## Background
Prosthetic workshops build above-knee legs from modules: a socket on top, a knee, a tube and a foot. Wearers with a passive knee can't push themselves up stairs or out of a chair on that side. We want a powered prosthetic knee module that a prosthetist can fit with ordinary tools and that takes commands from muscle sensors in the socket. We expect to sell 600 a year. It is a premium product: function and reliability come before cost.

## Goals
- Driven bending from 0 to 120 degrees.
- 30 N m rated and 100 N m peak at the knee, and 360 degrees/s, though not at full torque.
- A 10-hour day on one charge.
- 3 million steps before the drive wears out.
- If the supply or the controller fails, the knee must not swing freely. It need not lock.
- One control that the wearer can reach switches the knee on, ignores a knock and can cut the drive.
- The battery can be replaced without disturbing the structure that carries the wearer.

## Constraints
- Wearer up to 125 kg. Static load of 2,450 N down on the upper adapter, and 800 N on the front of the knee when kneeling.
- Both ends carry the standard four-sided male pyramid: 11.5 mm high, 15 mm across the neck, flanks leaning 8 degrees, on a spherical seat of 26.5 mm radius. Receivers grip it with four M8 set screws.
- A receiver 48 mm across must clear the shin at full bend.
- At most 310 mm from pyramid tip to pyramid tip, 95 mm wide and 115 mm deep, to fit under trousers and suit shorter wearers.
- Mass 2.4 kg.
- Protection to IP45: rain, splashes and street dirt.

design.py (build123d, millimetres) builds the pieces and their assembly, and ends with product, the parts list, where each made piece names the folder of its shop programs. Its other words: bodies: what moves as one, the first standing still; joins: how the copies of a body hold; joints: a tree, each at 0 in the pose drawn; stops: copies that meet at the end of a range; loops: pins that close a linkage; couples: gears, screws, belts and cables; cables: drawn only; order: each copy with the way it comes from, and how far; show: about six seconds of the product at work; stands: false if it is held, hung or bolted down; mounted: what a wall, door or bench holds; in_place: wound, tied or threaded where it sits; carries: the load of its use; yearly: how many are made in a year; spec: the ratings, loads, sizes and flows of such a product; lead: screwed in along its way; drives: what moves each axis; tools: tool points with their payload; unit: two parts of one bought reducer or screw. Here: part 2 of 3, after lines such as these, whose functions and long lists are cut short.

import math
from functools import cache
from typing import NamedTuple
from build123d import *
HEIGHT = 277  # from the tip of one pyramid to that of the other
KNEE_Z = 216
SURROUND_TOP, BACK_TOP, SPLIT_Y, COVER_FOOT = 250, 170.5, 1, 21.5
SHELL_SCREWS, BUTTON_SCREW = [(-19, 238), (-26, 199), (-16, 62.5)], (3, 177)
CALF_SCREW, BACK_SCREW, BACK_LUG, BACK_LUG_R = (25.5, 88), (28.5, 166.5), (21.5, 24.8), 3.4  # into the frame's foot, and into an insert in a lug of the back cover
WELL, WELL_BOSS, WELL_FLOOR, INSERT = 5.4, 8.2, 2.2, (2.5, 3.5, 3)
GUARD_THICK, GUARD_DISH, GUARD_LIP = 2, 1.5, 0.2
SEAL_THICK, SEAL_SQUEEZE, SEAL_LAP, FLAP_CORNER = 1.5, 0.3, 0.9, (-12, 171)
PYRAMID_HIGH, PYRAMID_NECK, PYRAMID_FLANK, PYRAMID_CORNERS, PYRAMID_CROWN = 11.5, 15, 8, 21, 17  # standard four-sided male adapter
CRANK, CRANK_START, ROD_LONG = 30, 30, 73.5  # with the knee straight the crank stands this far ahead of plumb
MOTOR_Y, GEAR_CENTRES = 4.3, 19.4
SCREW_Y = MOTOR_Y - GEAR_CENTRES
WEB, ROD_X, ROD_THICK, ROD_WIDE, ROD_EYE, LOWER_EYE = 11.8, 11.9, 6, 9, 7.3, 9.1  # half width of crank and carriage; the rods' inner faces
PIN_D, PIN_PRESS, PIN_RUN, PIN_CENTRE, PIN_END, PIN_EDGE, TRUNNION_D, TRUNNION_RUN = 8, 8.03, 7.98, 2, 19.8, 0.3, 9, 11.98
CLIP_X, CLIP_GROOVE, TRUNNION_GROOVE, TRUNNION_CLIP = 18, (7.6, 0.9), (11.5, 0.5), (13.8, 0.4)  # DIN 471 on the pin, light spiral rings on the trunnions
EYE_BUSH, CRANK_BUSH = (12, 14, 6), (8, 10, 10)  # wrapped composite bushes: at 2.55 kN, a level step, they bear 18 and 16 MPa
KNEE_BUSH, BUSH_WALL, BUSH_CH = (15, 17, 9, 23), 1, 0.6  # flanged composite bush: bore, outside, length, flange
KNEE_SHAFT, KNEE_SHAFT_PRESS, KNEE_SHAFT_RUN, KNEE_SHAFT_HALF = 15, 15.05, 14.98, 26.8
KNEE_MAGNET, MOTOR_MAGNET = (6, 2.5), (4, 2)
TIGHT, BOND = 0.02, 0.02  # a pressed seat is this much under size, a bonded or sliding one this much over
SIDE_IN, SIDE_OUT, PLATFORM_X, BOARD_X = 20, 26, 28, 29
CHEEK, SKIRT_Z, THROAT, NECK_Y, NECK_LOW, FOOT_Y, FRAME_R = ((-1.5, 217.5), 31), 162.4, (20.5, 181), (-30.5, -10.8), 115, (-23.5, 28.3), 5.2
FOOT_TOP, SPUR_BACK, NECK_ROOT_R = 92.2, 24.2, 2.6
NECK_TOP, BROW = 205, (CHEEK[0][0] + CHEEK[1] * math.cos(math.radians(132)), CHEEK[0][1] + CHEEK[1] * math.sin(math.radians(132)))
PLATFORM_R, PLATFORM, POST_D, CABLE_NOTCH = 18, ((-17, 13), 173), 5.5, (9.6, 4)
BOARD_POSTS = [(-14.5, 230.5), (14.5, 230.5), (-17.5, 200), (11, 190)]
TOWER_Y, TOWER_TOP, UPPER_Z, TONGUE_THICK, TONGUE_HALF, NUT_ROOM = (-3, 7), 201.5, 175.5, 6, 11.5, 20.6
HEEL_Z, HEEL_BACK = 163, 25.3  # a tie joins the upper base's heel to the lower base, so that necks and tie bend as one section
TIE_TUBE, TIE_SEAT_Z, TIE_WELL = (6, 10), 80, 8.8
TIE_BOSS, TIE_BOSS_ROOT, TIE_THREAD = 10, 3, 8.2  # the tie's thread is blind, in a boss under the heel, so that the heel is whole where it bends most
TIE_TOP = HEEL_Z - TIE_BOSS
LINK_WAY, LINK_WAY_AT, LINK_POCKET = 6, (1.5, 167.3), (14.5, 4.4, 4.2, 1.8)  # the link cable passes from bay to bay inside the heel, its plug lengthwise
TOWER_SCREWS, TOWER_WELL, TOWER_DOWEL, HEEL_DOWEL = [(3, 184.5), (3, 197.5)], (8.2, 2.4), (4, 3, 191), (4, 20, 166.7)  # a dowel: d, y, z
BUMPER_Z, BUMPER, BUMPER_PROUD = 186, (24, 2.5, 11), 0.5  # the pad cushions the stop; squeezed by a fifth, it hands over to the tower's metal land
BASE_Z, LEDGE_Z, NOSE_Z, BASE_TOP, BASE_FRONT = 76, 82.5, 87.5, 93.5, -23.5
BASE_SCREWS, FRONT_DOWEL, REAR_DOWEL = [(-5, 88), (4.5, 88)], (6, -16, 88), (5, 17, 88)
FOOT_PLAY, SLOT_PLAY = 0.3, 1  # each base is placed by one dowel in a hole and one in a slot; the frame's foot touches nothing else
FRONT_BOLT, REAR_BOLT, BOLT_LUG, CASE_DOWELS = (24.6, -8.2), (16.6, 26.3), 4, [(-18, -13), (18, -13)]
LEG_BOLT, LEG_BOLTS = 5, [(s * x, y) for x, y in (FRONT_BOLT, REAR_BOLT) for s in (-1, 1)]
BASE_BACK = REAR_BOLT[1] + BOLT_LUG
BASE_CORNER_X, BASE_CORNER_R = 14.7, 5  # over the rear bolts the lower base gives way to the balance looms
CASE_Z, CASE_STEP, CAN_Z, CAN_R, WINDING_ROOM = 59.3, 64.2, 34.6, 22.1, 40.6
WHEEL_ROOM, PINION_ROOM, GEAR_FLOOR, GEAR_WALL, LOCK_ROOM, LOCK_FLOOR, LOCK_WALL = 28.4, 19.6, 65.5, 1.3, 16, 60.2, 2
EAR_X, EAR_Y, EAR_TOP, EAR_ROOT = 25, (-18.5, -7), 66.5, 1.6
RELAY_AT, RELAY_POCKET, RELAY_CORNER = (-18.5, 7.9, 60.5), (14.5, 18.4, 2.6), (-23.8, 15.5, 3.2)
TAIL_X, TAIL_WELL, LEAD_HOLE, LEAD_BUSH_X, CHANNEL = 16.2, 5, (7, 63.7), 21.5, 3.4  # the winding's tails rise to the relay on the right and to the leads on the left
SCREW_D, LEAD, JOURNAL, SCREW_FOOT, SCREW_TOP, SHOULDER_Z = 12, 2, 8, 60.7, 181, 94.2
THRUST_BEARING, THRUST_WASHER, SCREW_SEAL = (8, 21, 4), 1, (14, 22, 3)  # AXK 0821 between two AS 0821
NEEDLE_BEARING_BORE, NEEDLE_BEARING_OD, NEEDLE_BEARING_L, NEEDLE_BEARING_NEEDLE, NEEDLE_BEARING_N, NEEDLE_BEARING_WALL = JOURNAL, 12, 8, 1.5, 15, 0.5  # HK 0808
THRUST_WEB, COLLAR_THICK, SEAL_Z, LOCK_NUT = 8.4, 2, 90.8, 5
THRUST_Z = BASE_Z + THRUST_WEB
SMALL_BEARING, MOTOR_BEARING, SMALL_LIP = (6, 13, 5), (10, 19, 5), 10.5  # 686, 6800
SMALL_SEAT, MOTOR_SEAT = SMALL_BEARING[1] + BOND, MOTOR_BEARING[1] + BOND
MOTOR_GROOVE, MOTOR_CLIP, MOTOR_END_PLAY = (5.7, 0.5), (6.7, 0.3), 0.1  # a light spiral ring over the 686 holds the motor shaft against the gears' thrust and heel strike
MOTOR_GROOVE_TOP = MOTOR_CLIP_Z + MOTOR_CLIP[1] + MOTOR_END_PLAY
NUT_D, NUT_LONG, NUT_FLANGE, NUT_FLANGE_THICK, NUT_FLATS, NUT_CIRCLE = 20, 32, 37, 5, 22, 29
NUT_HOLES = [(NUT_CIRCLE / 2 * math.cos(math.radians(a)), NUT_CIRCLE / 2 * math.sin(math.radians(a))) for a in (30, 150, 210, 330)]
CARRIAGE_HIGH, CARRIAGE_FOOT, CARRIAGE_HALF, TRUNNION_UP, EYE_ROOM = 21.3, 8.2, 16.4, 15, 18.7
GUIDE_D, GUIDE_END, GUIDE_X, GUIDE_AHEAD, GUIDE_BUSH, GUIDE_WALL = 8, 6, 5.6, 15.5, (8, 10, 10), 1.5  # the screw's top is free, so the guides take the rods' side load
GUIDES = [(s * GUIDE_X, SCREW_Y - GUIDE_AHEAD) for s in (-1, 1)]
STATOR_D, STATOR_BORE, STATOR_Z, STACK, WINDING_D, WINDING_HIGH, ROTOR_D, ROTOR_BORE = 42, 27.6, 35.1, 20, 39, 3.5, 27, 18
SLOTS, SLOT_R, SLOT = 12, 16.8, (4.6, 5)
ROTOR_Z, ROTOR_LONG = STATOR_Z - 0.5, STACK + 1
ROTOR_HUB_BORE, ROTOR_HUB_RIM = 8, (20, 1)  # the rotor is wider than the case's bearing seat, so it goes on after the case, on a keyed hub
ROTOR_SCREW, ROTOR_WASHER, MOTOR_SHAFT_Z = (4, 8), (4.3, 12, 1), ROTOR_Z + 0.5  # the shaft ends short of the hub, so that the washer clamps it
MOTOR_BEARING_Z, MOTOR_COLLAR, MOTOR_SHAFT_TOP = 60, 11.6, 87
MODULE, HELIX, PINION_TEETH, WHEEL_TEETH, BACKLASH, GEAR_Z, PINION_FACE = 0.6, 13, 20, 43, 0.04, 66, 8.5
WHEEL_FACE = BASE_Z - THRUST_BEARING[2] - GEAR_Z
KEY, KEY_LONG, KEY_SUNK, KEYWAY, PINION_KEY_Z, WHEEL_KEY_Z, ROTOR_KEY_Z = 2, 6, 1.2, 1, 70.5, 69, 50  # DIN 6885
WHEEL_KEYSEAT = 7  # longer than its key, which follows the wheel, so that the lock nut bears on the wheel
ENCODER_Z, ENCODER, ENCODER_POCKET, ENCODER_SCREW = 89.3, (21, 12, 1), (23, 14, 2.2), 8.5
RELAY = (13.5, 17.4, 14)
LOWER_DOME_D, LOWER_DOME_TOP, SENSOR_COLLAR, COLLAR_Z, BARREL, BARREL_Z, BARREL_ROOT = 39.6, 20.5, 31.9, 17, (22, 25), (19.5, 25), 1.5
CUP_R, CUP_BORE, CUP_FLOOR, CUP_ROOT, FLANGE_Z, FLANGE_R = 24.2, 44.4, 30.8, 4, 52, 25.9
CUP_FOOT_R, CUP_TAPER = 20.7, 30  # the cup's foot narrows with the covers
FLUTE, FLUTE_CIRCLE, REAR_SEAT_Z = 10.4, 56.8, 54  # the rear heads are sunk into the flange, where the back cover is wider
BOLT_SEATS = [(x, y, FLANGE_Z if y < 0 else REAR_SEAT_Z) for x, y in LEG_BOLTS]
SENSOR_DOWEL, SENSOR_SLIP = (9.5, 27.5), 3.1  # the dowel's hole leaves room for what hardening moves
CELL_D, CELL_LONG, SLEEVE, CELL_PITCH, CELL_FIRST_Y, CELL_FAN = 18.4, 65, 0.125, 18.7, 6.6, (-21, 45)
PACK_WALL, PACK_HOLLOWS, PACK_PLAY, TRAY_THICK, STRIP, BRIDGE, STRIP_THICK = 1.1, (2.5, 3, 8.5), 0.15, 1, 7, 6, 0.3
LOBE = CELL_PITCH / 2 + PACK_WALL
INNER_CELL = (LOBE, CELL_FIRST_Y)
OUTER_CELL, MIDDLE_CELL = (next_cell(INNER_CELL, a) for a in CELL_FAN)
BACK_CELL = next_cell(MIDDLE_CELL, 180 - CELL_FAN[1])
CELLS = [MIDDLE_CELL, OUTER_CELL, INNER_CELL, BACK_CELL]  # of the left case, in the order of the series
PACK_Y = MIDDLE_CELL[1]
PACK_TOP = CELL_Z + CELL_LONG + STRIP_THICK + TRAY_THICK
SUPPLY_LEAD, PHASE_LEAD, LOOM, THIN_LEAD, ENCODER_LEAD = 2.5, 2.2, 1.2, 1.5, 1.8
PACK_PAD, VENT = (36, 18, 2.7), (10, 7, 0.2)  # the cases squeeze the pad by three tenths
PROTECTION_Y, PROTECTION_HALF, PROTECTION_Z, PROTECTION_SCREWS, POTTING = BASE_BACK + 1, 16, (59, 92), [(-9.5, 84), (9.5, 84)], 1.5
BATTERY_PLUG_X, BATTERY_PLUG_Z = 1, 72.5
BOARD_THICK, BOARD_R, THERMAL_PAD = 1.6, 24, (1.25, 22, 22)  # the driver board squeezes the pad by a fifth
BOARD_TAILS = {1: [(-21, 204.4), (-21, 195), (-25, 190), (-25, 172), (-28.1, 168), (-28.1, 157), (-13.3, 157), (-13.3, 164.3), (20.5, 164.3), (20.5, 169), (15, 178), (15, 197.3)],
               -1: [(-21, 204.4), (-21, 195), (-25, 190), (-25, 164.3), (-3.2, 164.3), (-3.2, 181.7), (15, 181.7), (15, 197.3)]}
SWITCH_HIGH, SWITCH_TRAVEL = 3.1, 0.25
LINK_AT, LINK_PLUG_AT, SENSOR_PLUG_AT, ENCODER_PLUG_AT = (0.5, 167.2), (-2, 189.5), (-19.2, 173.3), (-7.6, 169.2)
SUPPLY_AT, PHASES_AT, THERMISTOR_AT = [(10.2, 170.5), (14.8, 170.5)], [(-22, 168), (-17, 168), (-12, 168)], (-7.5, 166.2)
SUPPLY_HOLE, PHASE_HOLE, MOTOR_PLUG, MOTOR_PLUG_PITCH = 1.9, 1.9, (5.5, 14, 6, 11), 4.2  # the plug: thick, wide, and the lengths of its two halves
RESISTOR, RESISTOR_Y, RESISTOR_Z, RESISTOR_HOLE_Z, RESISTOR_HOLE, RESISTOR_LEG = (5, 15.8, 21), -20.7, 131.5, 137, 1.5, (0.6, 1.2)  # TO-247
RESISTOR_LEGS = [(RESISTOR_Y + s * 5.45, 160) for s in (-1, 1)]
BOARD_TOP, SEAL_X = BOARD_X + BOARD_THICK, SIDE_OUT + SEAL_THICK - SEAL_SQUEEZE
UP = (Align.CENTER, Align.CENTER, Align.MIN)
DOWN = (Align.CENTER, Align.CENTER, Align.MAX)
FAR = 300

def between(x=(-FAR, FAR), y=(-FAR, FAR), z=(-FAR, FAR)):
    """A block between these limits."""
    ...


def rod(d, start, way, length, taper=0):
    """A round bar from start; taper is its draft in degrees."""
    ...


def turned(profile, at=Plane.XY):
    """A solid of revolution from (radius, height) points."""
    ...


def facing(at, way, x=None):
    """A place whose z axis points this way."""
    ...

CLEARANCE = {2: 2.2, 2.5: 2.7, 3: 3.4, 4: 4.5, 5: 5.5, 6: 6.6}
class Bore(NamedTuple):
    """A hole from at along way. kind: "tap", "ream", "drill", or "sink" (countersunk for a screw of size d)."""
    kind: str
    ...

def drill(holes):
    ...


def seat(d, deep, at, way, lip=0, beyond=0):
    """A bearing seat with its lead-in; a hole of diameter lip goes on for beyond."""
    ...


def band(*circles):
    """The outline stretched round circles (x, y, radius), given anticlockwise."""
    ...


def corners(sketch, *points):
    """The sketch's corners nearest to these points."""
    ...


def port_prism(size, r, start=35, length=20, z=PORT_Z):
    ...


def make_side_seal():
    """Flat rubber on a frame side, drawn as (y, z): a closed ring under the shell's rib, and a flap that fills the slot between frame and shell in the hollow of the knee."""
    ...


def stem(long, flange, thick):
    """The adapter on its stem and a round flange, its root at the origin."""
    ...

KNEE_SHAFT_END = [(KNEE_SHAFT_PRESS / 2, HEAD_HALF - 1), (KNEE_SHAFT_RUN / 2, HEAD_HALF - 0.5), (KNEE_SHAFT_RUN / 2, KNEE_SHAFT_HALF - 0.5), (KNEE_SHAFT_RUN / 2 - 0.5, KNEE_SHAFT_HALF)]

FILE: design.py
KNEE_SHAFT_PROFILE = [*((r, -z) for r, z in KNEE_SHAFT_END[::-1]), *KNEE_SHAFT_END]


def make_knee_shaft():
    with BuildPart() as shaft:  # not magnetic, for the encoder's magnet in its end
        add(turned([(0, -KNEE_SHAFT_HALF), *KNEE_SHAFT_PROFILE, (0, KNEE_SHAFT_HALF)]))
        with Locations((0, 0, KNEE_SHAFT_HALF)):
            Cylinder(KNEE_MAGNET[0] / 2 + 0.05, KNEE_MAGNET[1], align=DOWN, mode=Mode.SUBTRACT)
    return shaft.part


def pin_end(d, groove):
    """The end of crank pin or trunnion sleeve, with the retaining ring's groove."""
    return [(d / 2, CLIP_X), (groove[0] / 2, CLIP_X), (groove[0] / 2, CLIP_X + groove[1]), (d / 2, CLIP_X + groove[1]), (d / 2, PIN_END - PIN_EDGE), (d / 2 - PIN_EDGE, PIN_END)]


PIN_HEAD = ROD_X + ROD_THICK
PIN_SEAT = [(PIN_PRESS / 2, -PIN_HEAD + 0.3), (PIN_PRESS / 2, -ROD_X - 0.5), (PIN_RUN / 2, -ROD_X)]


def make_crank_pin():
    """Pressed into the left rod and a close fit in the right, so that it turns only in the head's long bushes."""
    with BuildPart() as pin:
        add(turned([(0, -PIN_HEAD), (PIN_PRESS / 2 - 0.3, -PIN_HEAD), *PIN_SEAT, *pin_end(PIN_RUN, CLIP_GROOVE), (0, PIN_END)]))
        add([turned([(0, 0), (PIN_CENTRE / 3**0.5, 0), (0, PIN_CENTRE)], Plane((0, 0, z), z_dir=(0, 0, -z))) for z in (-PIN_HEAD, PIN_END)], mode=Mode.SUBTRACT)  # centres for grinding
    return pin.part


ROD_HOLES = [Bore("ream", d, (0, y, 0), (0, 0, 1), ROD_THICK, True) for d, y in ((PIN_D, 0), (EYE_BUSH[1], -ROD_LONG))]


def make_rod():
    with BuildPart() as link:  # the crank's eye at the origin
        with BuildSketch() as outline:
            Circle(ROD_EYE)
            with Locations((0, -ROD_LONG)):
                Circle(LOWER_EYE)
            Rectangle(ROD_WIDE, ROD_LONG, align=(Align.CENTER, Align.MAX))
            fillet([v for v in outline.vertices() if abs(abs(v.X) - ROD_WIDE / 2) < 0.01], 8)
        extrude(amount=ROD_THICK)
        drill(ROD_HOLES)
    return link.part


# ======== Carriage, about the screw
CARRIAGE_HOLES = [*(Bore("tap", 4, (x, y, 0), (0, 0, 1), 6.2) for x, y in NUT_HOLES), *(Bore("ream", GUIDE_BUSH[1], (x, y - SCREW_Y, 0), (0, 0, 1), CARRIAGE_HIGH, True) for x, y in GUIDES)]


def make_carriage():
    front = [(s * GUIDE_X, -GUIDE_AHEAD, WEB - GUIDE_X) for s in (-1, 1)]
    foot = [(s * (CARRIAGE_HALF - 4), t * (NUT_FLATS / 2 - 4), 4) for s, t in ((1, -1), (1, 1), (-1, 1), (-1, -1))]
    with BuildPart() as carriage:
        with BuildSketch():
            add(band(*front, *foot))
        extrude(amount=CARRIAGE_HIGH)
        add([between(x=x, z=(CARRIAGE_FOOT, FAR)) for x in ((WEB, FAR), (-FAR, -WEB))], mode=Mode.SUBTRACT)
        add([rod(EYE_ROOM, (s * WEB, 0, TRUNNION_UP), (s, 0, 0), CARRIAGE_HALF) for s in (-1, 1)], mode=Mode.SUBTRACT)
        r = TRUNNION_D / 2
        add([turned([(0, WEB), (r, WEB), (r, PIN_END - PIN_EDGE), (r - PIN_EDGE, PIN_END), (0, PIN_END)], Plane((0, 0, TRUNNION_UP), z_dir=(s, 0, 0))) for s in (-1, 1)])
        add(seat(NUT_D, CARRIAGE_HIGH, (0, 0, 0), (0, 0, 1)), mode=Mode.SUBTRACT)
        drill(CARRIAGE_HOLES)
    return carriage.part


def make_trunnion_sleeve():
    """Hardened and ground: the lower eye's bush runs on it."""
    bore = TRUNNION_D / 2 + BOND
    with BuildPart() as journal:
        add(turned([(bore, WEB), (TRUNNION_RUN / 2, WEB), *pin_end(TRUNNION_RUN, TRUNNION_GROOVE), (bore, PIN_END)]))
    return journal.part


# ======== Frame, in the product's coordinates
def side_holes(s):
    inward = lambda kind, d, x, spots: [Bore(kind, d, (s * x, y, z), (-s, 0, 0), x - SIDE_IN, True) for y, z in spots]
    return [*inward("drill", CLEARANCE[4], PLATFORM_X, TOWER_SCREWS), *inward("drill", CLEARANCE[4], SIDE_OUT, BASE_SCREWS), *inward("drill", LINK_WAY, SIDE_OUT, [LINK_WAY_AT]),
            *inward("tap", 2.5, SIDE_OUT, [*SHELL_SCREWS[:2], CALF_SCREW]), *inward("tap", 2, BOARD_X, BOARD_POSTS),
            *(inward("tap", 3, SIDE_OUT, [(RESISTOR_Y, RESISTOR_HOLE_Z)]) if s > 0 else inward("tap", 2.5, PLATFORM_X, [BUTTON_SCREW])),
            *(Bore("ream", d + BOND, (s * SIDE_IN, y, z), (s, 0, 0), SIDE_OUT - SIDE_IN, True) for d, y, z in (FRONT_DOWEL, HEEL_DOWEL))]


@cache
def frame_side():
    """The left side without its smaller round holes."""
    (cheek_y, cheek_z), cheek_r = CHEEK
    hollow = (THROAT[0], cheek_z - math.sqrt(cheek_r**2 - (THROAT[0] - cheek_y) ** 2))
    low, neck_roots = LEDGE_Z + FOOT_PLAY, [(NECK_Y[1], FOOT_TOP), (NECK_Y[1], SKIRT_Z)]
    with BuildPart() as side:
        with BuildSketch(Plane.YZ.offset(SIDE_IN)) as outline:
            with BuildLine():
                Polyline(BROW, (NECK_Y[0], NECK_TOP), (NECK_Y[0], NECK_LOW), (FOOT_Y[0], low), (FOOT_Y[1], low), (FOOT_Y[1], FOOT_TOP), *neck_roots, (SPUR_BACK, SKIRT_Z),
                         (SPUR_BACK, BACK_TOP + GUARD_THICK), THROAT, hollow)
                ThreePointArc(hollow, (cheek_y, cheek_z + cheek_r), BROW)
            make_face()
            fillet(corners(outline, *neck_roots), NECK_ROOT_R)
            fillet(corners(outline, THROAT, BROW), FRAME_R)
            fillet(corners(outline, hollow, (NECK_Y[0], NECK_TOP), (NECK_Y[0], NECK_LOW)), 12)
            with Locations((CABLE_NOTCH[0], FOOT_TOP)):  # for the motor encoder's lead, and the drain of its pocket
                SlotOverall(2 * (FOOT_TOP - ENCODER_Z), CABLE_NOTCH[1], rotation=90, mode=Mode.SUBTRACT)
        extrude(amount=SIDE_OUT - SIDE_IN, dir=(1, 0, 0))
        with BuildSketch(Plane.YZ.offset(SIDE_OUT)):  # holds the bush, and cools the driver
            (front, back), low = PLATFORM
            (y0, z0), (y1, z1), (y2, z2), _ = BOARD_POSTS
            add(band((front + 3, low + 3, 3), (back - 3, low + 3, 3), (0, KNEE_Z, PLATFORM_R + 1), (y1, z1, 3.2), (0, KNEE_Z, PLATFORM_R + 1), (y0, z0, 3.2), (y2, z2, 3.2)))
        extrude(amount=PLATFORM_X - SIDE_OUT, dir=(1, 0, 0))
        add([rod(POST_D, (SIDE_OUT, y, z), (1, 0, 0), BOARD_X - SIDE_OUT) for y, z in BOARD_POSTS])
        with BuildSketch(Plane.YZ.offset(SIDE_IN)):
            for (d, y, z), turn in ((REAR_DOWEL, 0), (TOWER_DOWEL, 90)):
                with Locations((y, z)):
                    SlotCenterToCenter(SLOT_PLAY, d + BOND, rotation=turn)
        extrude(amount=BOARD_X - SIDE_IN, mode=Mode.SUBTRACT)
        with BuildSketch(Plane.YZ.offset(PLATFORM_X)):
            add(band(*((y, z, TOWER_WELL[0] / 2) for y, z in TOWER_SCREWS)))
        extrude(amount=TOWER_WELL[1], dir=(-1, 0, 0), mode=Mode.SUBTRACT)
        add(seat(KNEE_BUSH[1], PLATFORM_X - SIDE_IN, (SIDE_IN, 0, KNEE_Z), (1, 0, 0)), mode=Mode.SUBTRACT)
    return side.part


def make_left_frame():
    with BuildPart() as side:
        add(frame_side())
        with BuildSketch(Plane.YZ.offset(SIDE_OUT)):  # for the link's socket
            with Locations(LINK_AT):
                RectangleRounded(*LINK_POCKET[:2], LINK_POCKET[3])
        extrude(amount=-LINK_POCKET[2], mode=Mode.SUBTRACT)
        drill(side_holes(1))
    return side.part


def make_right_frame():
    with BuildPart() as side:
        add(frame_side())
        mirror(about=Plane.YZ, mode=Mode.REPLACE)
        drill(side_holes(-1))
    return side.part


def sideways(kind, d, deep, spots):
    return [Bore(kind, d, (s * SIDE_IN, y, z), (-s, 0, 0), deep) for s in (-1, 1) for y, z in spots]


def dowel_holes(*dowels):
    return [hole for d, *at in dowels for hole in sideways("ream", d - TIGHT, 6.2, [at])]


UPPER_HOLES = [*(Bore("ream", GUIDE_D + BOND, (x, y, UPPER_Z), (0, 0, 1), TONGUE_THICK, True) for x, y in GUIDES), Bore("tap", 5, (0, PACK_Y, TIE_TOP), (0, 0, 1), TIE_THREAD),
               *sideways("tap", 4, 7.6, TOWER_SCREWS), *dowel_holes(TOWER_DOWEL, HEEL_DOWEL), Bore("drill", LINK_WAY, (SIDE_IN, *LINK_WAY_AT), (-1, 0, 0), 2 * SIDE_IN, True)]
BUMPER_Y = TOWER_Y[0] - BUMPER_PROUD + BUMPER[1]  # the face that the pad is bonded to


def make_upper_base():
    """Its tongue holds the guides, its tower carries both stops, and its heel takes the tie."""
    with BuildPart() as base:
        with BuildSketch(Plane.XY.offset(UPPER_Z)) as outline:
            add(band(*((x, y, GUIDE_D / 2 + GUIDE_WALL) for x, y in GUIDES), *((s * (TONGUE_HALF - 4), y, 4) for s, y in ((1, SCREW_Y - 5), (1, 0), (-1, 0), (-1, SCREW_Y - 5)))))
            with Locations((0, sum(TOWER_Y) / 2)):
                Rectangle(2 * SIDE_IN, TOWER_Y[1] - TOWER_Y[0])
            fillet(corners(outline, (-TONGUE_HALF, TOWER_Y[0]), (TONGUE_HALF, TOWER_Y[0])), FRAME_R)
        extrude(amount=TONGUE_THICK)
        with BuildSketch(Plane.YZ):
            Polygon((TOWER_Y[0], HEEL_Z), (HEEL_BACK, HEEL_Z), (HEEL_BACK, BACK_TOP), (TOWER_Y[1], BACK_TOP), (TOWER_Y[1], TOWER_TOP), (BUMPER_Y, TOWER_TOP), (BUMPER_Y, BUMPER_Z), (TOWER_Y[0], BUMPER_Z), align=None)
        extrude(amount=SIDE_IN, both=True)
        with BuildSketch(Plane.XZ.offset(-PACK_Y)) as boss:
            r = TIE_TUBE[1] / 2
            Polygon((0, TIE_TOP), (r, TIE_TOP), (r, HEEL_Z), (2 * r, HEEL_Z), (0, HEEL_Z + r), align=None)
            fillet(corners(boss, (r, HEEL_Z)), TIE_BOSS_ROOT)
        revolve(axis=Axis((0, PACK_Y, 0), (0, 0, 1)))
        add(between(y=(HEEL_BACK, FAR)), mode=Mode.SUBTRACT)
        add(seat(NUT_ROOM, TONGUE_THICK, (0, SCREW_Y, UPPER_Z), (0, 0, 1)), mode=Mode.SUBTRACT)
        drill(UPPER_HOLES)
    return base.part


def make_tie_tube():
    """The tie screw clamps it between the two bases, so that it pulls as well as pushes."""
    bore, outside, long = TIE_TUBE[0] / 2, TIE_TUBE[1] / 2, TIE_TOP - BASE_TOP
    with BuildPart() as tube:
        add(turned([(bore, 0), (outside - 0.3, 0), (outside, 0.3), (outside, long - 0.3), (outside - 0.3, long), (bore, long)]))
    return tube.part


LOWER_HOLES = [*(Bore("tap", LEG_BOLT, (x, y, BASE_Z), (0, 0, 1), *((LEDGE_Z - BASE_Z, True) if y < 0 else (9.4, False))) for x, y in LEG_BOLTS),
               *(Bore("ream", 3 - TIGHT, (x, y, BASE_Z), (0, 0, 1), 6.2) for x, y in CASE_DOWELS), *(Bore("ream", GUIDE_END + BOND, (x, y, BASE_TOP), (0, 0, -1), 6.2) for x, y in GUIDES),
               Bore("drill", CLEARANCE[5], (0, PACK_Y, BASE_Z), (0, 0, 1), BASE_TOP - BASE_Z, True), *(Bore("tap", 2.5, (x, BASE_BACK, z), (0, -1, 0), 6.2) for x, z in PROTECTION_SCREWS),
               *(Bore("tap", 2, (s * ENCODER_SCREW, MOTOR_Y, ENCODER_Z), (0, 0, -1), 4.7) for s in (-1, 1)), *sideways("tap", 4, 5.2, BASE_SCREWS), *dowel_holes(FRONT_DOWEL, REAR_DOWEL)]
GEAR_NOSE = (0, SCREW_Y, WHEEL_ROOM / 2 + GEAR_WALL)


def bolt_lugs(*more):
    """Circles round the four bolts, anticlockwise from the left front; more lie between the two on the right."""
    right_front, left_front, right_rear, left_rear = ((x, y, BOLT_LUG) for x, y in LEG_BOLTS)
    return [left_front, left_rear, right_rear, *more, right_front]

def make_lower_base():
    """The gear case's lid. It takes the screw's thrust and the motor's upper bearing, so that the gears' centres are bored in one piece."""
    body = [(SIDE_IN - 2, BASE_FRONT + 2, 2), *bolt_lugs(RELAY_CORNER), (2 - SIDE_IN, BASE_FRONT + 2, 2)]
    deck = [(math.copysign(BASE_CORNER_X, x), BASE_BACK - BASE_CORNER_R, BASE_CORNER_R) if y == REAR_BOLT[1] else (x, y, r) for x, y, r in body]
    with BuildPart() as base:
        with BuildSketch(Plane.XY.offset(BASE_Z)):
            add(band(GEAR_NOSE, *body))
        extrude(amount=NOSE_Z - BASE_Z)
        with BuildSketch(Plane.XY.offset(NOSE_Z)):
            add(band(*((x, y, GUIDE_END / 2 + GUIDE_WALL) for x, y in GUIDES), *deck))
        extrude(amount=BASE_TOP - NOSE_Z)
        add([between(x=x, z=(LEDGE_Z, FAR)) for x in ((SIDE_IN, FAR), (-FAR, -SIDE_IN))], mode=Mode.SUBTRACT)  # room for the frame sides
        with BuildSketch(Plane.XY.offset(ENCODER_Z)):
            with Locations((0, MOTOR_Y)):
                RectangleRounded(*ENCODER_POCKET)
        extrude(amount=BASE_TOP, mode=Mode.SUBTRACT)
        add(between((-FAR, 0), (CABLE_NOTCH[0] - CHANNEL / 2, CABLE_NOTCH[0] + CHANNEL / 2), (ENCODER_Z, FAR)), mode=Mode.SUBTRACT)
        add(seat(SCREW_SEAL[1], BASE_TOP - THRUST_Z, (0, SCREW_Y, BASE_TOP), (0, 0, -1)), mode=Mode.SUBTRACT)
        add(seat(NEEDLE_BEARING_OD - TIGHT, THRUST_WEB, (0, SCREW_Y, BASE_Z), (0, 0, 1)), mode=Mode.SUBTRACT)
        add(rod(TIE_WELL, (0, PACK_Y, BASE_Z), (0, 0, 1), TIE_SEAT_Z - BASE_Z), mode=Mode.SUBTRACT)
        add(seat(SMALL_SEAT, SMALL_BEARING[2], (0, MOTOR_Y, BASE_Z), (0, 0, 1), SMALL_LIP, 10), mode=Mode.SUBTRACT)
        drill(LOWER_HOLES)
    return base.part


COLLAR_HIGH, COLLAR_NECK, COLLAR_FILLET = SHOULDER_Z - THRUST_Z - THRUST_BEARING[2], SCREW_SEAL[0], 0.6


def make_thrust_collar():
    """Backs the upper thrust washer against the screw's shoulder; the seal's lip runs on its neck."""
    bore, neck, rim = (JOURNAL + BOND) / 2, COLLAR_NECK / 2, THRUST_BEARING[1] / 2
    with BuildPart() as collar:
        with BuildSketch(Plane.XZ) as half:
            Polygon((bore, 0), (rim, 0), (rim, COLLAR_THICK), (neck, COLLAR_THICK), (neck, COLLAR_HIGH - 0.3), (neck - 0.3, COLLAR_HIGH), (bore + 0.3, COLLAR_HIGH), (bore, COLLAR_HIGH - 0.3), align=None)
            fillet(corners(half, (neck, COLLAR_THICK)), COLLAR_FILLET)
        revolve(axis=Axis.Z)
    return collar.part


CASE_HOLES = [*(Bore("drill", CLEARANCE[LEG_BOLT], (x, y, BASE_Z), (0, 0, -1), BASE_Z - CASE_Z, True) for x, y in LEG_BOLTS), Bore("ream", 3 - TIGHT, (*SENSOR_DOWEL, CASE_Z), (0, 0, 1), 3.2),
              *(Bore("ream", 3 + BOND, (x, y, BASE_Z), (0, 0, -1), 4.5) for x, y in CASE_DOWELS), *(Bore("drill", TAIL_WELL, (s * TAIL_X, MOTOR_Y, CASE_Z), (0, 0, 1), 7) for s in (-1, 1)),
              Bore("drill", TIE_WELL, (0, PACK_Y, BASE_Z), (0, 0, -1), 1.3),  # for the tie screw's head
              *(Bore("tap", 2.5, (s * EAR_X, *SHELL_SCREWS[2]), (-s, 0, 0), 5.2) for s in (-1, 1)), Bore("drill", LEAD_HOLE[0], (27, MOTOR_Y, LEAD_HOLE[1]), (-1, 0, 0), 27 - TAIL_X)]


# The gears and needle bearings run in 2 g of NLGI 1 synthetic gear grease, shut in by the screw's seal, the motor's sealed bearings and flange sealant on the case's two faces.
# The same sealant beds the motor encoder over the upper bearing's well, and fills the lead bush round the leads
def make_motor_case():
    """A closed pocket for the gears and one for the relay, a bulkhead with the motor's lower bearing, and a can that holds and cools the stator."""
    ears = [(s * (EAR_X - 1), y, 1) for s, y in ((1, EAR_Y[0] + 1), (1, EAR_Y[1]), (-1, EAR_Y[1]), (-1, EAR_Y[0] + 1))]
    with BuildPart() as case:
        for low, high, nose in ((CASE_Z, CASE_STEP, (0, SCREW_Y, LOCK_ROOM / 2 + LOCK_WALL)), (CASE_STEP, EAR_TOP, GEAR_NOSE)):
            with BuildSketch(Plane.XY.offset(low)) as outline:  # with ears for the shells' lower screws
                add([band(*bolt_lugs(RELAY_CORNER)), band(nose, *ears)])
                fillet(corners(outline, *((s * EAR_X, FRONT_BOLT[1] - BOLT_LUG) for s in (-1, 1))), EAR_ROOT)
            extrude(amount=high - low)
        with BuildSketch(Plane.XY.offset(EAR_TOP)):
            add(band(GEAR_NOSE, *bolt_lugs(RELAY_CORNER)))
        extrude(amount=BASE_Z - EAR_TOP)
        add(rod(2 * CAN_R, (0, MOTOR_Y, CAN_Z), (0, 0, 1), CASE_Z - CAN_Z))
        add([rod(d, (0, y, floor), (0, 0, 1), BASE_Z) for d, y, floor in ((WHEEL_ROOM, SCREW_Y, GEAR_FLOOR), (PINION_ROOM, MOTOR_Y, GEAR_FLOOR), (LOCK_ROOM, SCREW_Y, LOCK_FLOOR))], mode=Mode.SUBTRACT)
        with BuildSketch(Plane(RELAY_AT)):
            RectangleRounded(*RELAY_POCKET)
        extrude(amount=BASE_Z, mode=Mode.SUBTRACT)
        add(seat(STATOR_D + 2 * BOND, STATOR_Z + STACK - CAN_Z, (0, MOTOR_Y, CAN_Z), (0, 0, 1), WINDING_ROOM, CASE_Z - STATOR_Z - STACK), mode=Mode.SUBTRACT)
        add(seat(MOTOR_SEAT, GEAR_FLOOR - CASE_Z, (0, MOTOR_Y, CASE_Z), (0, 0, 1)), mode=Mode.SUBTRACT)
        drill(CASE_HOLES)
    return case.part


ROTOR_SEAT, ROTOR_TOP, MOTOR_COLLAR_Z = (ROTOR_HUB_BORE - BOND) / 2, ROTOR_Z + ROTOR_LONG + ROTOR_HUB_RIM[1], MOTOR_BEARING_Z + MOTOR_BEARING[2]
ROTOR_SCREW_HOLE = Bore("tap", ROTOR_SCREW[0], (0, 0, MOTOR_SHAFT_Z), (0, 0, 1), 7.8)
MOTOR_SHAFT_FOOT = [(ROTOR_SEAT - 0.3, MOTOR_SHAFT_Z), (ROTOR_SEAT, MOTOR_SHAFT_Z + 0.3), (ROTOR_SEAT, ROTOR_TOP), (MOTOR_BEARING[0] / 2 - 0.3, ROTOR_TOP), (MOTOR_BEARING[0] / 2, ROTOR_TOP + 0.3),
                    (MOTOR_BEARING[0] / 2, MOTOR_COLLAR_Z), (MOTOR_COLLAR / 2, MOTOR_COLLAR_Z)]
MOTOR_SHAFT_HEAD = [(SMALL_BEARING[0] / 2 - 0.3, MOTOR_SHAFT_TOP), (SMALL_BEARING[0] / 2, MOTOR_SHAFT_TOP - 0.3), (SMALL_BEARING[0] / 2, GEAR_Z), (MOTOR_COLLAR / 2, GEAR_Z)]


def key_at(d, z):
    """Where a key lies in a shaft of diameter d, on its +x side."""
    return facing((d / 2 - KEY_SUNK, 0, z), (1, 0, 0), (0, 0, 1))


@cache
def make_key(long=KEY_LONG):
    with BuildPart() as key:
        with BuildSketch():
            SlotOverall(long, KEY)
        extrude(amount=KEY)
    return key.part


def make_motor_shaft():
    with BuildPart() as shaft:
        add(turned([(0, MOTOR_SHAFT_Z), *MOTOR_SHAFT_FOOT, *MOTOR_SHAFT_HEAD[::-1], (0, MOTOR_SHAFT_TOP)]))
        add([key_at(d, z) * make_key() for d, z in ((SMALL_BEARING[0], PINION_KEY_Z), (ROTOR_HUB_BORE, ROTOR_KEY_Z))], mode=Mode.SUBTRACT)
        add(Pos(0, 0, MOTOR_GROOVE_TOP - MOTOR_GROOVE[1]) * sleeve(MOTOR_GROOVE[0], MOTOR_CLIP[0], MOTOR_GROOVE[1]), mode=Mode.SUBTRACT)
        with Locations((0, 0, MOTOR_SHAFT_TOP)):
            Cylinder(MOTOR_MAGNET[0] / 2 + 0.05, MOTOR_MAGNET[1], align=DOWN, mode=Mode.SUBTRACT)
        drill([ROTOR_SCREW_HOLE])
    return shaft.part


ROTOR_HUB_R = ROTOR_BORE / 2 - BOND
ROTOR_HUB_PROFILE = [(ROTOR_HUB_R - 0.3, ROTOR_Z), (ROTOR_HUB_R, ROTOR_Z + 0.3), (ROTOR_HUB_R, ROTOR_Z + ROTOR_LONG), (ROTOR_HUB_RIM[0] / 2, ROTOR_Z + ROTOR_LONG), (ROTOR_HUB_RIM[0] / 2, ROTOR_TOP)]


def make_rotor_hub():
    """The rotor's ring is bonded on it against the rim."""
    bore = ROTOR_HUB_BORE / 2
    with BuildPart() as hub:
        add(turned([(bore, ROTOR_Z), *ROTOR_HUB_PROFILE, (bore + 0.3, ROTOR_TOP), (bore, ROTOR_TOP - 0.3)]))
        add(between((0, bore + KEYWAY), (-KEY / 2, KEY / 2)), mode=Mode.SUBTRACT)
    return hub.part


PINION, WHEEL = (PINION_TEETH, 1, SMALL_BEARING[0], PINION_FACE), (WHEEL_TEETH, -1, JOURNAL, WHEEL_FACE)
pitch_r = lambda teeth: MODULE * teeth / 2 / math.cos(math.radians(HELIX))


def gear(teeth, hand, bore, face):
    """Helical involute teeth of 20 degrees and a keyed bore; hand is 1 for a right-hand helix."""
    pitch, pressure = pitch_r(teeth), math.atan(math.tan(math.radians(20)) / math.cos(math.radians(HELIX)))
    base, root, tip = pitch * math.cos(pressure), pitch - 1.25 * MODULE, pitch + MODULE
    involute = lambda a: math.tan(a) - a
    half = lambda r: math.pi / 2 / teeth - BACKLASH / 2 / pitch + involute(pressure) - involute(math.acos(min(base / r, 1)))
    at = lambda r, a: (r * math.cos(a), r * math.sin(a))
    with BuildPart() as wheel:
        with BuildSketch() as outline:
            with BuildLine():
                for middle in (2 * math.pi * k / teeth for k in range(teeth)):
                    flanks = [Spline(*(at(r, middle + s * half(r)) for r in (root, (root + pitch) / 2, pitch, (pitch + tip) / 2, tip))) for s in (-1, 1)]
                    ThreePointArc(flanks[0] @ 1, at(tip, middle), flanks[1] @ 1)
                    ThreePointArc(flanks[1] @ 0, at(root, middle + math.pi / teeth), at(root, middle + 2 * math.pi / teeth - half(root)))
            make_face()
        add(Solid.extrude_linear_with_rotation(outline.face(), (0, 0, 0), (0, 0, face), hand * math.degrees(face * math.tan(math.radians(HELIX)) / pitch)))
        add([seat(bore + BOND, face, (0, 0, face), (0, 0, -1)), between((0, bore / 2 + KEYWAY), (-KEY / 2, KEY / 2))], mode=Mode.SUBTRACT)
    return wheel.part


def make_motor_pinion():
    return gear(*PINION)


def make_screw_wheel():
    """Its ground face backs the lower thrust washer; the lock nut preloads both thrust bearings through it."""
    return gear(*WHEEL)


SENSOR_HOLES = [*(Bore("drill", CLEARANCE[LEG_BOLT], (x, y, CASE_Z), (0, 0, -1), CASE_Z - FLANGE_Z, True) for x, y in LEG_BOLTS), Bore("drill", SENSOR_SLIP, (*SENSOR_DOWEL, CASE_Z), (0, 0, -1), 3.5)]
FLUTES = [Vector(0, MOTOR_Y, z) + FLUTE_CIRCLE / 2 * Vector(x, y - MOTOR_Y).normalized() for x, y, z in BOLT_SEATS]
CUP_TAPER_Z = BARREL_Z[1] + (CUP_R - CUP_FOOT_R) / math.tan(math.radians(CUP_TAPER))


def make_force_sensor():
    """One piece with the lower pyramid. The sum of its two bridges gives the wearer's weight, their difference the bending moment."""
    (inside, outside), (low, high) = (d / 2 for d in BARREL), BARREL_Z
    with BuildPart() as sensor:
        with BuildSketch(Plane.XY.offset(FLANGE_Z)) as flange:
            add(band(*bolt_lugs()))
            with Locations((0, MOTOR_Y)):
                Circle(FLANGE_R)
                Circle(CUP_R, mode=Mode.SUBTRACT)
            fillet([v for v in flange.vertices() if abs(math.hypot(v.X, v.Y - MOTOR_Y) - FLANGE_R) < 0.01 and v.Y < FRONT_BOLT[1]], FRAME_R)
        extrude(amount=CASE_Z - FLANGE_Z)
        with BuildSketch(Plane.XZ.offset(-MOTOR_Y)) as cup:
            Polygon((0, high), (CUP_FOOT_R, high), (CUP_R, CUP_TAPER_Z), (CUP_R, FLANGE_Z), (FLANGE_R - 0.1, FLANGE_Z), (FLANGE_R - 0.1, CASE_Z), (CUP_BORE / 2 + 0.3, CASE_Z), (CUP_BORE / 2, CASE_Z - 0.3),
                    (CUP_BORE / 2, CUP_FLOOR), (0, CUP_FLOOR), align=None)
            fillet(corners(cup, (CUP_R, FLANGE_Z)), BARREL_ROOT)
            fillet(corners(cup, (CUP_BORE / 2, CUP_FLOOR)), CUP_ROOT)
        revolve(axis=Axis((0, MOTOR_Y, 0), (0, 0, 1)))
        add([rod(FLUTE, at, (0, 0, -1), at.Z) for at in FLUTES], mode=Mode.SUBTRACT)  # the bolts' heads and their key pass here
        add(rod(BARREL[0], (0, 0, low), (0, 0, 1), CUP_FLOOR - low), mode=Mode.SUBTRACT)
        add(Location((0, 0, PYRAMID_HIGH), (180, 0, 0)) * stem(COLLAR_Z - PYRAMID_HIGH, SENSOR_COLLAR, low - COLLAR_Z))
        with BuildSketch(Plane.XZ) as half:
            Polygon((0, COLLAR_Z + 1), (SENSOR_COLLAR / 2, COLLAR_Z + 1), (SENSOR_COLLAR / 2, low), (outside, low), (outside, high), (SENSOR_COLLAR / 2, high), (SENSOR_COLLAR / 2, high + 1),
                    (inside, high + 1), (inside, low), (0, low), align=None)
            fillet(corners(half, (outside, low), (outside, high), (inside, low)), BARREL_ROOT)
        revolve(axis=Axis.Z)
        drill(SENSOR_HOLES)
    return sensor.part


# ======== Battery and boards
def cusp(a, b, out, along=0):
    """A place in the hollow between two cells, to the right of the line from a to b."""
    u, v = ((q - p) / math.dist(a, b) for p, q in zip(a, b))
    return (a[0] + b[0]) / 2 + out * v + along * u, (a[1] + b[1]) / 2 - out * u + along * v


SUPPLY_WAYS = [cusp(OUTER_CELL, MIDDLE_CELL, 8.7, s * 2.25) for s in (-1, 1)]  # the supply leads lie in the left case's outer groove
TAB_ENDS, LOOM_WAY, VENT_AT = [cusp(MIDDLE_CELL, BACK_CELL, 7, s * 2.2) for s in (-1, 1)], cusp(MIDDLE_CELL, BACK_CELL, 4.3), cusp(MIDDLE_CELL, BACK_CELL, 6.3)
PROTECTION_TOP = PROTECTION_Y + BOARD_THICK


def pack_outline(inset=0):
    """The left cell case's section: a lobe round each cell, a flat behind, and hollows for the rod, the supply leads and the tie."""
    r, links = LOBE - inset, []
    for a, b, hollow in zip((INNER_CELL, OUTER_CELL, BACK_CELL), (OUTER_CELL, MIDDLE_CELL, INNER_CELL), PACK_HOLLOWS):
        out = math.sqrt((LOBE + hollow) ** 2 - math.dist(a, b) ** 2 / 4)
        start, end = (Vector(cell) + r * (Vector(cusp(a, b, out)) - Vector(cell)).normalized() for cell in (a, b))
        links.append(Edge.make_three_point_arc(start, cusp(a, b, out - hollow - inset), end))
    links.insert(2, Edge.make_line(*(cusp(MIDDLE_CELL, BACK_CELL, r, s * CELL_PITCH / 2) for s in (-1, 1))))
    return Face(Wire([edge for link, following in zip(links, [*links[1:], links[0]]) for edge in (link, Edge.make_tangent_arc(link @ 1, link % 1, following @ 0))]))


def make_cell_case():
    """A length of extrusion, the crush guard of four cells; turned over, it is the right one."""
    with BuildPart() as case:
        with BuildSketch():
            add(pack_outline())
            add(pack_outline(PACK_WALL), mode=Mode.SUBTRACT)
        extrude(amount=PACK_TOP - BASE_TOP, dir=(0, 0, 1))
    return case.part


def make_cell_tray():
    """Bonded into each end of a case once the strips are welded. Below, the same sealant beds the tabs and closes the leads' holes; above, these are the vent."""
    with BuildPart() as tray:
        with BuildSketch():
            add(pack_outline(PACK_WALL + 0.08))
            for d, places in ((SUPPLY_LEAD, TAB_ENDS), (LOOM, [LOOM_WAY])):
                with Locations(places):
                    Circle(d / 2, mode=Mode.SUBTRACT)
        extrude(amount=TRAY_THICK, dir=(0, 0, 1))
    return tray.part


def on_board(s, y, z):
    """A place on a board, in the board's own coordinates; s is 1 for the left board and -1 for the right."""
    return s * y, z - KNEE_Z


def bare_board(s):
    tail = [on_board(s, *p) for p in BOARD_TAILS[s]]
    with BuildPart() as board:
        with BuildSketch():
            with BuildLine():
                Polyline(*tail)
                ThreePointArc(tail[-1], (0, BOARD_R), tail[0])
            make_face()
            with Locations([on_board(s, *p) for p in BOARD_POSTS]):
                Circle(CLEARANCE[2] / 2, mode=Mode.SUBTRACT)
        extrude(amount=BOARD_THICK, dir=(0, 0, 1))
    return board.part


def make_driver_board():
    with BuildPart() as board:
        add(bare_board(1))
        for places, d in ((SUPPLY_AT, SUPPLY_HOLE), (PHASES_AT, PHASE_HOLE), (RESISTOR_LEGS, RESISTOR_HOLE)):
            with Locations([on_board(1, *p) for p in places]):
                Hole(d / 2)
    return board.part


def make_control_board():
    return bare_board(-1)


# ======== Bought parts
def hexagon(flats, z, deep):
    return Solid.extrude(Face(Wire.make_polygon([(flats / 3**0.5 * math.cos(k * math.pi / 3), flats / 3**0.5 * math.sin(k * math.pi / 3), z) for k in range(6)])), (0, 0, deep))


def screw(d, length, head, key, top):
    with BuildPart() as part:
        add(turned([(0, -length), (0.4 * d, -length), (d / 2, 0.1 * d - length), *head, (0, top)]))
        add(hexagon(key, top, -0.45 * d), mode=Mode.SUBTRACT)
    return part.part


@cache
def cap_screw(d, length):  # ISO 4762
    across, key = {2: (3.8, 1.5), 2.5: (4.5, 2), 4: (7, 3), 5: (8.5, 4), 6: (10, 5)}[d]
    return screw(d, length, [(d / 2, 0), (across / 2, 0), (across / 2, 0.9 * d), (across / 2 - 0.1 * d, d)], key, d)


@cache
def sunk_screw(d, length):  # ISO 10642
    return screw(d, length, [(d / 2, -0.62 * d), (1.12 * d, 0)], {3: 2, 4: 2.5, 5: 3}[d], 0)


@cache
def button_screw(d, length):  # ISO 7380
    return screw(d, length, [(d / 2, 0), (0.95 * d, 0), (0.95 * d, 0.08 * d), (0.85 * d, 0.24 * d), (0.62 * d, 0.44 * d), (0.39 * d, 0.55 * d)], {3: 2, 4: 2.5}[d], 0.55 * d)


@cache
def pin(d, length, lead=0.3):
    return turned([(0, 0), (d / 2 - lead, 0), (d / 2, lead), (d / 2, length - lead), (d / 2 - lead, length), (0, length)])


@cache
def sleeve(bore, outside, length):
    return turned([(bore / 2, 0), (outside / 2, 0), (outside / 2, length), (bore / 2, length)])


def inner_ring(bore, outside, wide):
    return sleeve(bore, bore + 0.32 * (outside - bore), wide)


@cache
def outer_ring(bore, outside, wide):
    """With the balls and their seals, which stand back from the faces."""
    inner, race = bore / 2 + 0.16 * (outside - bore) + 0.05, outside / 2 - 0.16 * (outside - bore)
    return turned([(inner, 0.3), (race, 0.3), (race, 0), (outside / 2 - 0.2, 0), (outside / 2, 0.2), (outside / 2, wide - 0.2), (outside / 2 - 0.2, wide), (race, wide), (race, wide - 0.3), (inner, wide - 0.3)])


def make_needle_bearing_cup():
    with BuildPart() as cup:
        Cylinder(NEEDLE_BEARING_OD / 2, NEEDLE_BEARING_L)
        fillet(cup.edges().filter_by(GeomType.CIRCLE), 0.8 * NEEDLE_BEARING_WALL)  # drawn and rolled over
        Cylinder(NEEDLE_BEARING_OD / 2 - NEEDLE_BEARING_WALL, NEEDLE_BEARING_L - 2 * NEEDLE_BEARING_WALL, mode=Mode.SUBTRACT)
        Cylinder(NEEDLE_BEARING_BORE / 2 + 0.2 * NEEDLE_BEARING_NEEDLE, NEEDLE_BEARING_L, mode=Mode.SUBTRACT)  # the lips keep the cage in
    return Pos(0, 0, NEEDLE_BEARING_L / 2) * cup.part


def make_needle_bearing_needles():
    middle, room = (NEEDLE_BEARING_BORE + NEEDLE_BEARING_NEEDLE) / 2, NEEDLE_BEARING_L - 2 * NEEDLE_BEARING_WALL
    with BuildPart() as needles:
        Cylinder(middle + 0.25 * NEEDLE_BEARING_NEEDLE, room - 0.2)  # the cage
        Cylinder(middle - 0.2 * NEEDLE_BEARING_NEEDLE, room, mode=Mode.SUBTRACT)
        with PolarLocations(middle, NEEDLE_BEARING_N):
            Cylinder(NEEDLE_BEARING_NEEDLE / 2 - 0.01, room - 0.4 * NEEDLE_BEARING_NEEDLE - 0.6)
    return Pos(0, 0, NEEDLE_BEARING_L / 2) * needles.part


def make_cover_insert():
    bore, outside, long = INSERT
    return turned([(bore / 2, 0), (bore / 2, -long), (outside / 2, -long), (outside / 2, 0)])


def flanged_bush(bore, outside, length, flange):
    lead = BUSH_CH * math.tan(math.radians(20))
    with BuildPart() as bush:
        with Locations((0, 0, BUSH_WALL - length)):
            Cylinder(outside / 2, length, align=UP)
        chamfer(bush.edges().filter_by(GeomType.CIRCLE).sort_by(Axis.Z)[0], BUSH_CH, lead, reference=bush.faces().filter_by(GeomType.CYLINDER)[0])
        Cylinder(flange / 2, BUSH_WALL, align=UP)
        Cylinder(bore / 2, 3 * length, mode=Mode.SUBTRACT)
        fillet(bush.edges().filter_by(GeomType.CIRCLE).group_by(Axis.Z)[-1].sort_by(SortBy.RADIUS)[0], 0.9 * BUSH_WALL)  # the bend
        with Locations((0, -flange / 2, 0)):
            Box(0.1 + 0.008 * outside, flange, 3 * length, mode=Mode.SUBTRACT)  # the joint
    return bush.part


def make_guide_shaft():
    end, r, shoulder, top = GUIDE_END / 2, GUIDE_D / 2, BASE_TOP - NOSE_Z, UPPER_Z + TONGUE_THICK - NOSE_Z
    return turned([(0, 0), (end - 0.3, 0), (end, 0.3), (end, shoulder), (r, shoulder), (r, top - 0.5), (r - 0.5, top), (0, top)])


def make_circlip():
    """DIN 471, as it sits in its groove."""
    inner, wide, lug, eye = CLIP_GROOVE[0] / 2, 1.5, 3.2, 1.2
    with BuildPart() as ring:
        with BuildSketch():
            with Locations((0, 0.3)):
                Circle(inner + wide - 0.3)
            Rectangle(3 * eye + 3, 2 * inner, align=(Align.CENTER, Align.MAX))
            Circle(inner + lug, mode=Mode.INTERSECT)
            Circle(inner, mode=Mode.SUBTRACT)
            Rectangle(1.8, 2 * inner + lug, align=(Align.CENTER, Align.MAX), mode=Mode.SUBTRACT)
            with Locations([(s * (eye + 0.9), -inner - lug / 2 + 0.3) for s in (-1, 1)]):
                Circle(eye / 2, mode=Mode.SUBTRACT)
        extrude(amount=CLIP_GROOVE[1] - 0.1)
    return ring.part


def spiral_ring(bore, outside, thick):
    """A single turn of flat wire, as it sits in its groove."""
    with BuildPart() as ring:
        with BuildSketch():
            Circle(outside / 2)
            Circle(bore / 2, mode=Mode.SUBTRACT)
            Rectangle(1.5, outside, align=(Align.CENTER, Align.MAX), mode=Mode.SUBTRACT)
        extrude(amount=thick)
    return ring.part


def make_screw_seal():
    lip, outside, wide = SCREW_SEAL[0] / 2, SCREW_SEAL[1] / 2 + 0.03, SCREW_SEAL[2]
    return turned([(lip, 0.6), (lip + 0.8, 0.6), (lip + 1.2, wide - 1), (outside - 1, wide - 1), (outside - 1, 0), (outside, 0), (outside, wide), (lip + 0.6, wide)])


def make_ball_screw():
    """Its foot is hardened and ground for the needle bearings, the wheel and the lock nut; a key in its free top holds it while that nut is tightened."""
    with BuildPart() as spindle:
        add(turned([(0, SCREW_FOOT), (JOURNAL / 2 - 0.5, SCREW_FOOT), (JOURNAL / 2, SCREW_FOOT + 0.5), (JOURNAL / 2, SHOULDER_Z), (SCREW_D / 2 - 0.3, SHOULDER_Z), (SCREW_D / 2, SHOULDER_Z + 0.3),
                    (SCREW_D / 2, SCREW_TOP - 0.3), (SCREW_D / 2 - 0.3, SCREW_TOP), (0, SCREW_TOP)]))
        add([key_at(JOURNAL, WHEEL_KEY_Z) * make_key(WHEEL_KEYSEAT), hexagon(5, SCREW_TOP, -4)], mode=Mode.SUBTRACT)
    return spindle.part


def make_ball_nut():
    with BuildPart() as nut:
        Cylinder(NUT_FLANGE / 2, NUT_FLANGE_THICK, align=DOWN)
        Box(NUT_FLANGE, NUT_FLATS, NUT_FLANGE_THICK, align=DOWN, mode=Mode.INTERSECT)
        Cylinder(NUT_D / 2, NUT_LONG - NUT_FLANGE_THICK, align=UP)
        chamfer(nut.edges().filter_by(GeomType.CIRCLE).sort_by(Axis.Z)[-1], 0.6)
        with Locations(NUT_HOLES):
            Hole(CLEARANCE[4] / 2)
        Hole(SCREW_D / 2 + 0.05)
        with Locations((0, 0, -NUT_FLANGE_THICK), (0, 0, NUT_LONG - NUT_FLANGE_THICK)):  # the wipers stand back
            Cylinder(SCREW_D / 2 + 2, 1, mode=Mode.SUBTRACT)
    return nut.part


def make_lock_nut():
    with BuildPart() as nut:
        add(turned([(JOURNAL / 2, 0), (6.5, 0), (7.6, 0.7), (7.6, LOCK_NUT - 0.7), (6.5, LOCK_NUT), (JOURNAL / 2, LOCK_NUT)]))
        add(hexagon(13, 0, LOCK_NUT), mode=Mode.INTERSECT)
    return nut.part


def make_stator_stack():
    with BuildPart() as stack:
        with BuildSketch():
            Circle(STATOR_D / 2)
            Circle(STATOR_BORE / 2, mode=Mode.SUBTRACT)
            with PolarLocations(SLOT_R, SLOTS):
                Rectangle(*SLOT, mode=Mode.SUBTRACT)
        extrude(amount=STACK)
    return stack.part


def make_stator_winding():
    with BuildPart() as winding:
        add([sleeve(STATOR_BORE + 1.4, WINDING_D, WINDING_HIGH).moved(Pos(0, 0, z)) for z in (-WINDING_HIGH, STACK)])
        chamfer(winding.edges().group_by(Axis.Z)[0], 1)
        with PolarLocations(SLOT_R, SLOTS):
            Box(*SLOT, STACK, align=UP)
        for s, top in ((1, LEAD_HOLE[1] + 2.5), (-1, RELAY_AT[2] - 1)):  # the tails
            add(rod(TAIL_WELL - 0.5, (s * TAIL_X, 0, STACK + WINDING_HIGH), (0, 0, 1), top - STATOR_Z - STACK - WINDING_HIGH))
    return winding.part


def make_rotor():
    with BuildPart() as rotor:
        with BuildSketch():
            Circle(ROTOR_D / 2)
            Circle(ROTOR_BORE / 2, mode=Mode.SUBTRACT)
            with PolarLocations(ROTOR_D / 2, 10):  # gaps between the magnets
                Rectangle(3, 0.6, mode=Mode.SUBTRACT)
        extrude(amount=ROTOR_LONG)
        chamfer(rotor.edges().filter_by(GeomType.CIRCLE).group_by(SortBy.RADIUS)[0], 0.4)
    return rotor.part


def make_motor_encoder():
    with BuildPart() as module:
        Box(*ENCODER, align=UP)
        Box(5, 4.4, 1.1, align=DOWN)
        with Locations((-3, ENCODER[1] / 2 - 1.5, ENCODER[2])):
            Box(4, 3, 2.6, align=UP)
        with Locations((-ENCODER_SCREW, 0), (ENCODER_SCREW, 0)):
            Hole(CLEARANCE[2] / 2)
    return module.part


def make_relay():
    """Its terminals, one for each phase and the coil's, are soldered to the winding's right tail."""
    with BuildPart() as relay:
        with BuildSketch():
            RectangleRounded(*RELAY[:2], 1.2)
        extrude(amount=RELAY[2])
        with Locations((-TAIL_X - RELAY_AT[0], MOTOR_Y - RELAY_AT[1])):
            with PolarLocations(1.6, 5):
                Cylinder(0.5, 1, align=DOWN)
    return relay.part


def make_brake_resistor():
    thick, wide, high = RESISTOR
    with BuildPart() as resistor:
        add(between((SIDE_OUT, SIDE_OUT + thick), (RESISTOR_Y - wide / 2, RESISTOR_Y + wide / 2), (RESISTOR_Z, RESISTOR_Z + high)))
        chamfer(resistor.edges().filter_by(Axis.Z).group_by(Axis.X)[-1], 0.8)
        add(rod(3.6, (SIDE_OUT, RESISTOR_Y, RESISTOR_HOLE_Z), (1, 0, 0), thick), mode=Mode.SUBTRACT)
        x, (flat, broad) = SIDE_OUT + SEAL_THICK, RESISTOR_LEG
        for y, z in RESISTOR_LEGS:  # they lie on the side seal, and are bent out through the driver board
            across = (y - broad / 2, y + broad / 2)
            add([between((x, x + flat), across, (RESISTOR_Z + high, z)), between((x, BOARD_TOP + 0.5), across, (z - flat / 2, z + flat / 2))])
    return resistor.part

def make_cell():
    r = CELL_D / 2
    return turned([(0, 0), (r - 0.4, 0), (r, 0.5), (r, 63.3), (r - 0.4, 63.8), (3.3, 63.8), (3.3, CELL_LONG), (0, CELL_LONG)])


def cell_strip(long, wide):
    return Solid.make_box(long + wide, wide, STRIP_THICK, Plane((-wide / 2, -wide / 2, 0)))


def make_cell_tab():
    """From an end of a case's series to its lead."""
    return Solid.extrude(band((0, 0, STRIP / 2), (math.dist(MIDDLE_CELL, TAB_ENDS[0]), 0, 1.4)), (0, 0, STRIP_THICK))


def make_pack_pad():
    with BuildPart() as pad:
        Box(*PACK_PAD, align=DOWN)
        with Locations((0, PACK_Y - HEEL_BACK + PACK_PAD[1] / 2)):
            Cylinder(TIE_TUBE[1] / 2 + TIE_BOSS_ROOT + 0.5, PACK_PAD[2], align=DOWN, mode=Mode.SUBTRACT)
    return pad.part


def make_protection_board():
    """It stands behind the lower base, away from the hollow of the knee; its parts lie in resin."""
    across, (low, high), top = (-PROTECTION_HALF, PROTECTION_HALF), PROTECTION_Z, PROTECTION_TOP
    with BuildPart() as module:
        add(between(across, (PROTECTION_Y, top), (low, high)))
        add(between(across, (BASE_BACK, PROTECTION_Y), (BASE_Z + 1, high)))  # insulating backing
        add(between((2 - PROTECTION_HALF, PROTECTION_HALF - 2), (top, top + POTTING), (low + 1, high)))
        add(between((0, 18), (top, top + 3), (BATTERY_PLUG_Z - 5.3, BATTERY_PLUG_Z + 5.3)), mode=Mode.SUBTRACT)  # the plug's way
        for d, y in ((CLEARANCE[2.5], BASE_BACK), (WELL, top)):
            add([rod(d, (x, y, z), (0, 1, 0), 5) for x, z in PROTECTION_SCREWS], mode=Mode.SUBTRACT)
        add(between((-6, 6), (top, top + 2.5), (low + 2, low + 7)))  # fuse
        add(between((BATTERY_PLUG_X - 12, BATTERY_PLUG_X), (top, top + 5.2), (BATTERY_PLUG_Z - 5.1, BATTERY_PLUG_Z + 5.1)))  # XT30 socket
        add(between((BATTERY_PLUG_X - 6, BATTERY_PLUG_X), (top + 0.7, top + 4.5), (BATTERY_PLUG_Z - 4.4, BATTERY_PLUG_Z + 4.4)), mode=Mode.SUBTRACT)
        add(port_prism((9, 3.4), 1.4, top, 10.8))  # upright USB-C socket
        add(port_prism((8.3, 2.6), 1.1, top + 4.6, 7), mode=Mode.SUBTRACT)
    return module.part


def make_battery_plug():
    with BuildPart() as plug:
        add(between((0, 9), (-2.6, 2.6), (-5.1, 5.1)))
        add(between((-6, 0), (-1.9 - TIGHT, 1.9 + TIGHT), (-4.4 - TIGHT, 4.4 + TIGHT)))
    return plug.part


def motor_plug_body(less, low, high):
    """Round in front and square behind, which keys it."""
    thick, wide = MOTOR_PLUG[0] - less, MOTOR_PLUG[1] - less
    with BuildPart() as body:
        with BuildSketch(Plane.XY.offset(low)):
            SlotOverall(wide, thick, rotation=90)
            Rectangle(thick, wide / 2, align=(Align.CENTER, Align.MIN))
        extrude(amount=high - low)
    return body.part


def make_motor_socket():
    return motor_plug_body(0, 0, MOTOR_PLUG[3]) - motor_plug_body(1.4, 0, 6)


def make_motor_plug():
    return motor_plug_body(0, -MOTOR_PLUG[2], 0) + motor_plug_body(1.4 - 2 * TIGHT, 0, 6)


@cache
def socket(ways):
    """1 mm pitch, its back on z = 0 and its mouth up; a rib keys it."""
    with BuildPart() as shell:
        Box(ways + 2, 2.9, 4.3, align=UP)
        add(plug(ways, 0), mode=Mode.SUBTRACT)
    return shell.part


@cache
def plug(ways, grip=TIGHT):
    with BuildPart() as body:
        add(between((-ways / 2 - 0.5 - grip, ways / 2 + 0.5 + grip), (-0.9 - grip, 0.9 + grip), (1.3, 6.3)))
        add(between((-0.4, 0.4), (0.5, 1), (0, 5)), mode=Mode.SUBTRACT)
    return body.part


def make_switch_body():
    with BuildPart() as body:
        Box(6, 6, SWITCH_HIGH - 0.8, align=UP)
        with GridLocations(7.5, 4.5, 2, 2):
            Box(1.5, 0.7, 0.3, align=UP)
        with Locations((0, 0, SWITCH_HIGH - 1.6 - SWITCH_TRAVEL)):
            Cylinder(1.8, 3, align=UP, mode=Mode.SUBTRACT)
    return body.part


def heads(holes, kind):
    """Places for screws in these holes."""
    return [facing(h.at, -Vector(h.way)) for h in holes if h.kind == kind]


SIDES = (-1, 1)  # right, left
SERIES = [(s, k, (s * x, y)) for s in SIDES for k, (x, y) in enumerate(CELLS)]  # side, place in its case's series, and where the cell stands

if __name__ == "__main__":
    knee, spindle, motor, root = Pos(0, 0, KNEE_Z), Pos(0, SCREW_Y), Pos(0, MOTOR_Y), Pos(0, 0, HEIGHT - PYRAMID_HIGH)
    link, case, tray, cell, tab, seal, guide = make_rod(), make_cell_case(), make_cell_tray(), make_cell(), make_cell_tab(), make_side_seal(), make_guide_shaft()
    knee_bush, trunnion_clip, strip = flanged_bush(*KNEE_BUSH), spiral_ring(TRUNNION_GROOVE[0], *TRUNNION_CLIP), cell_strip(CELL_PITCH, STRIP)
    mesh = Rot(0, 0, -90)  # a tooth of the pinion stands in a gap of the wheel
    thrust_bearings = [facing((0, SCREW_Y, z), (0, 0, way)) for z, way in ((BASE_Z, -1), (THRUST_Z, 1))]
    bore, outside, high = THRUST_BEARING
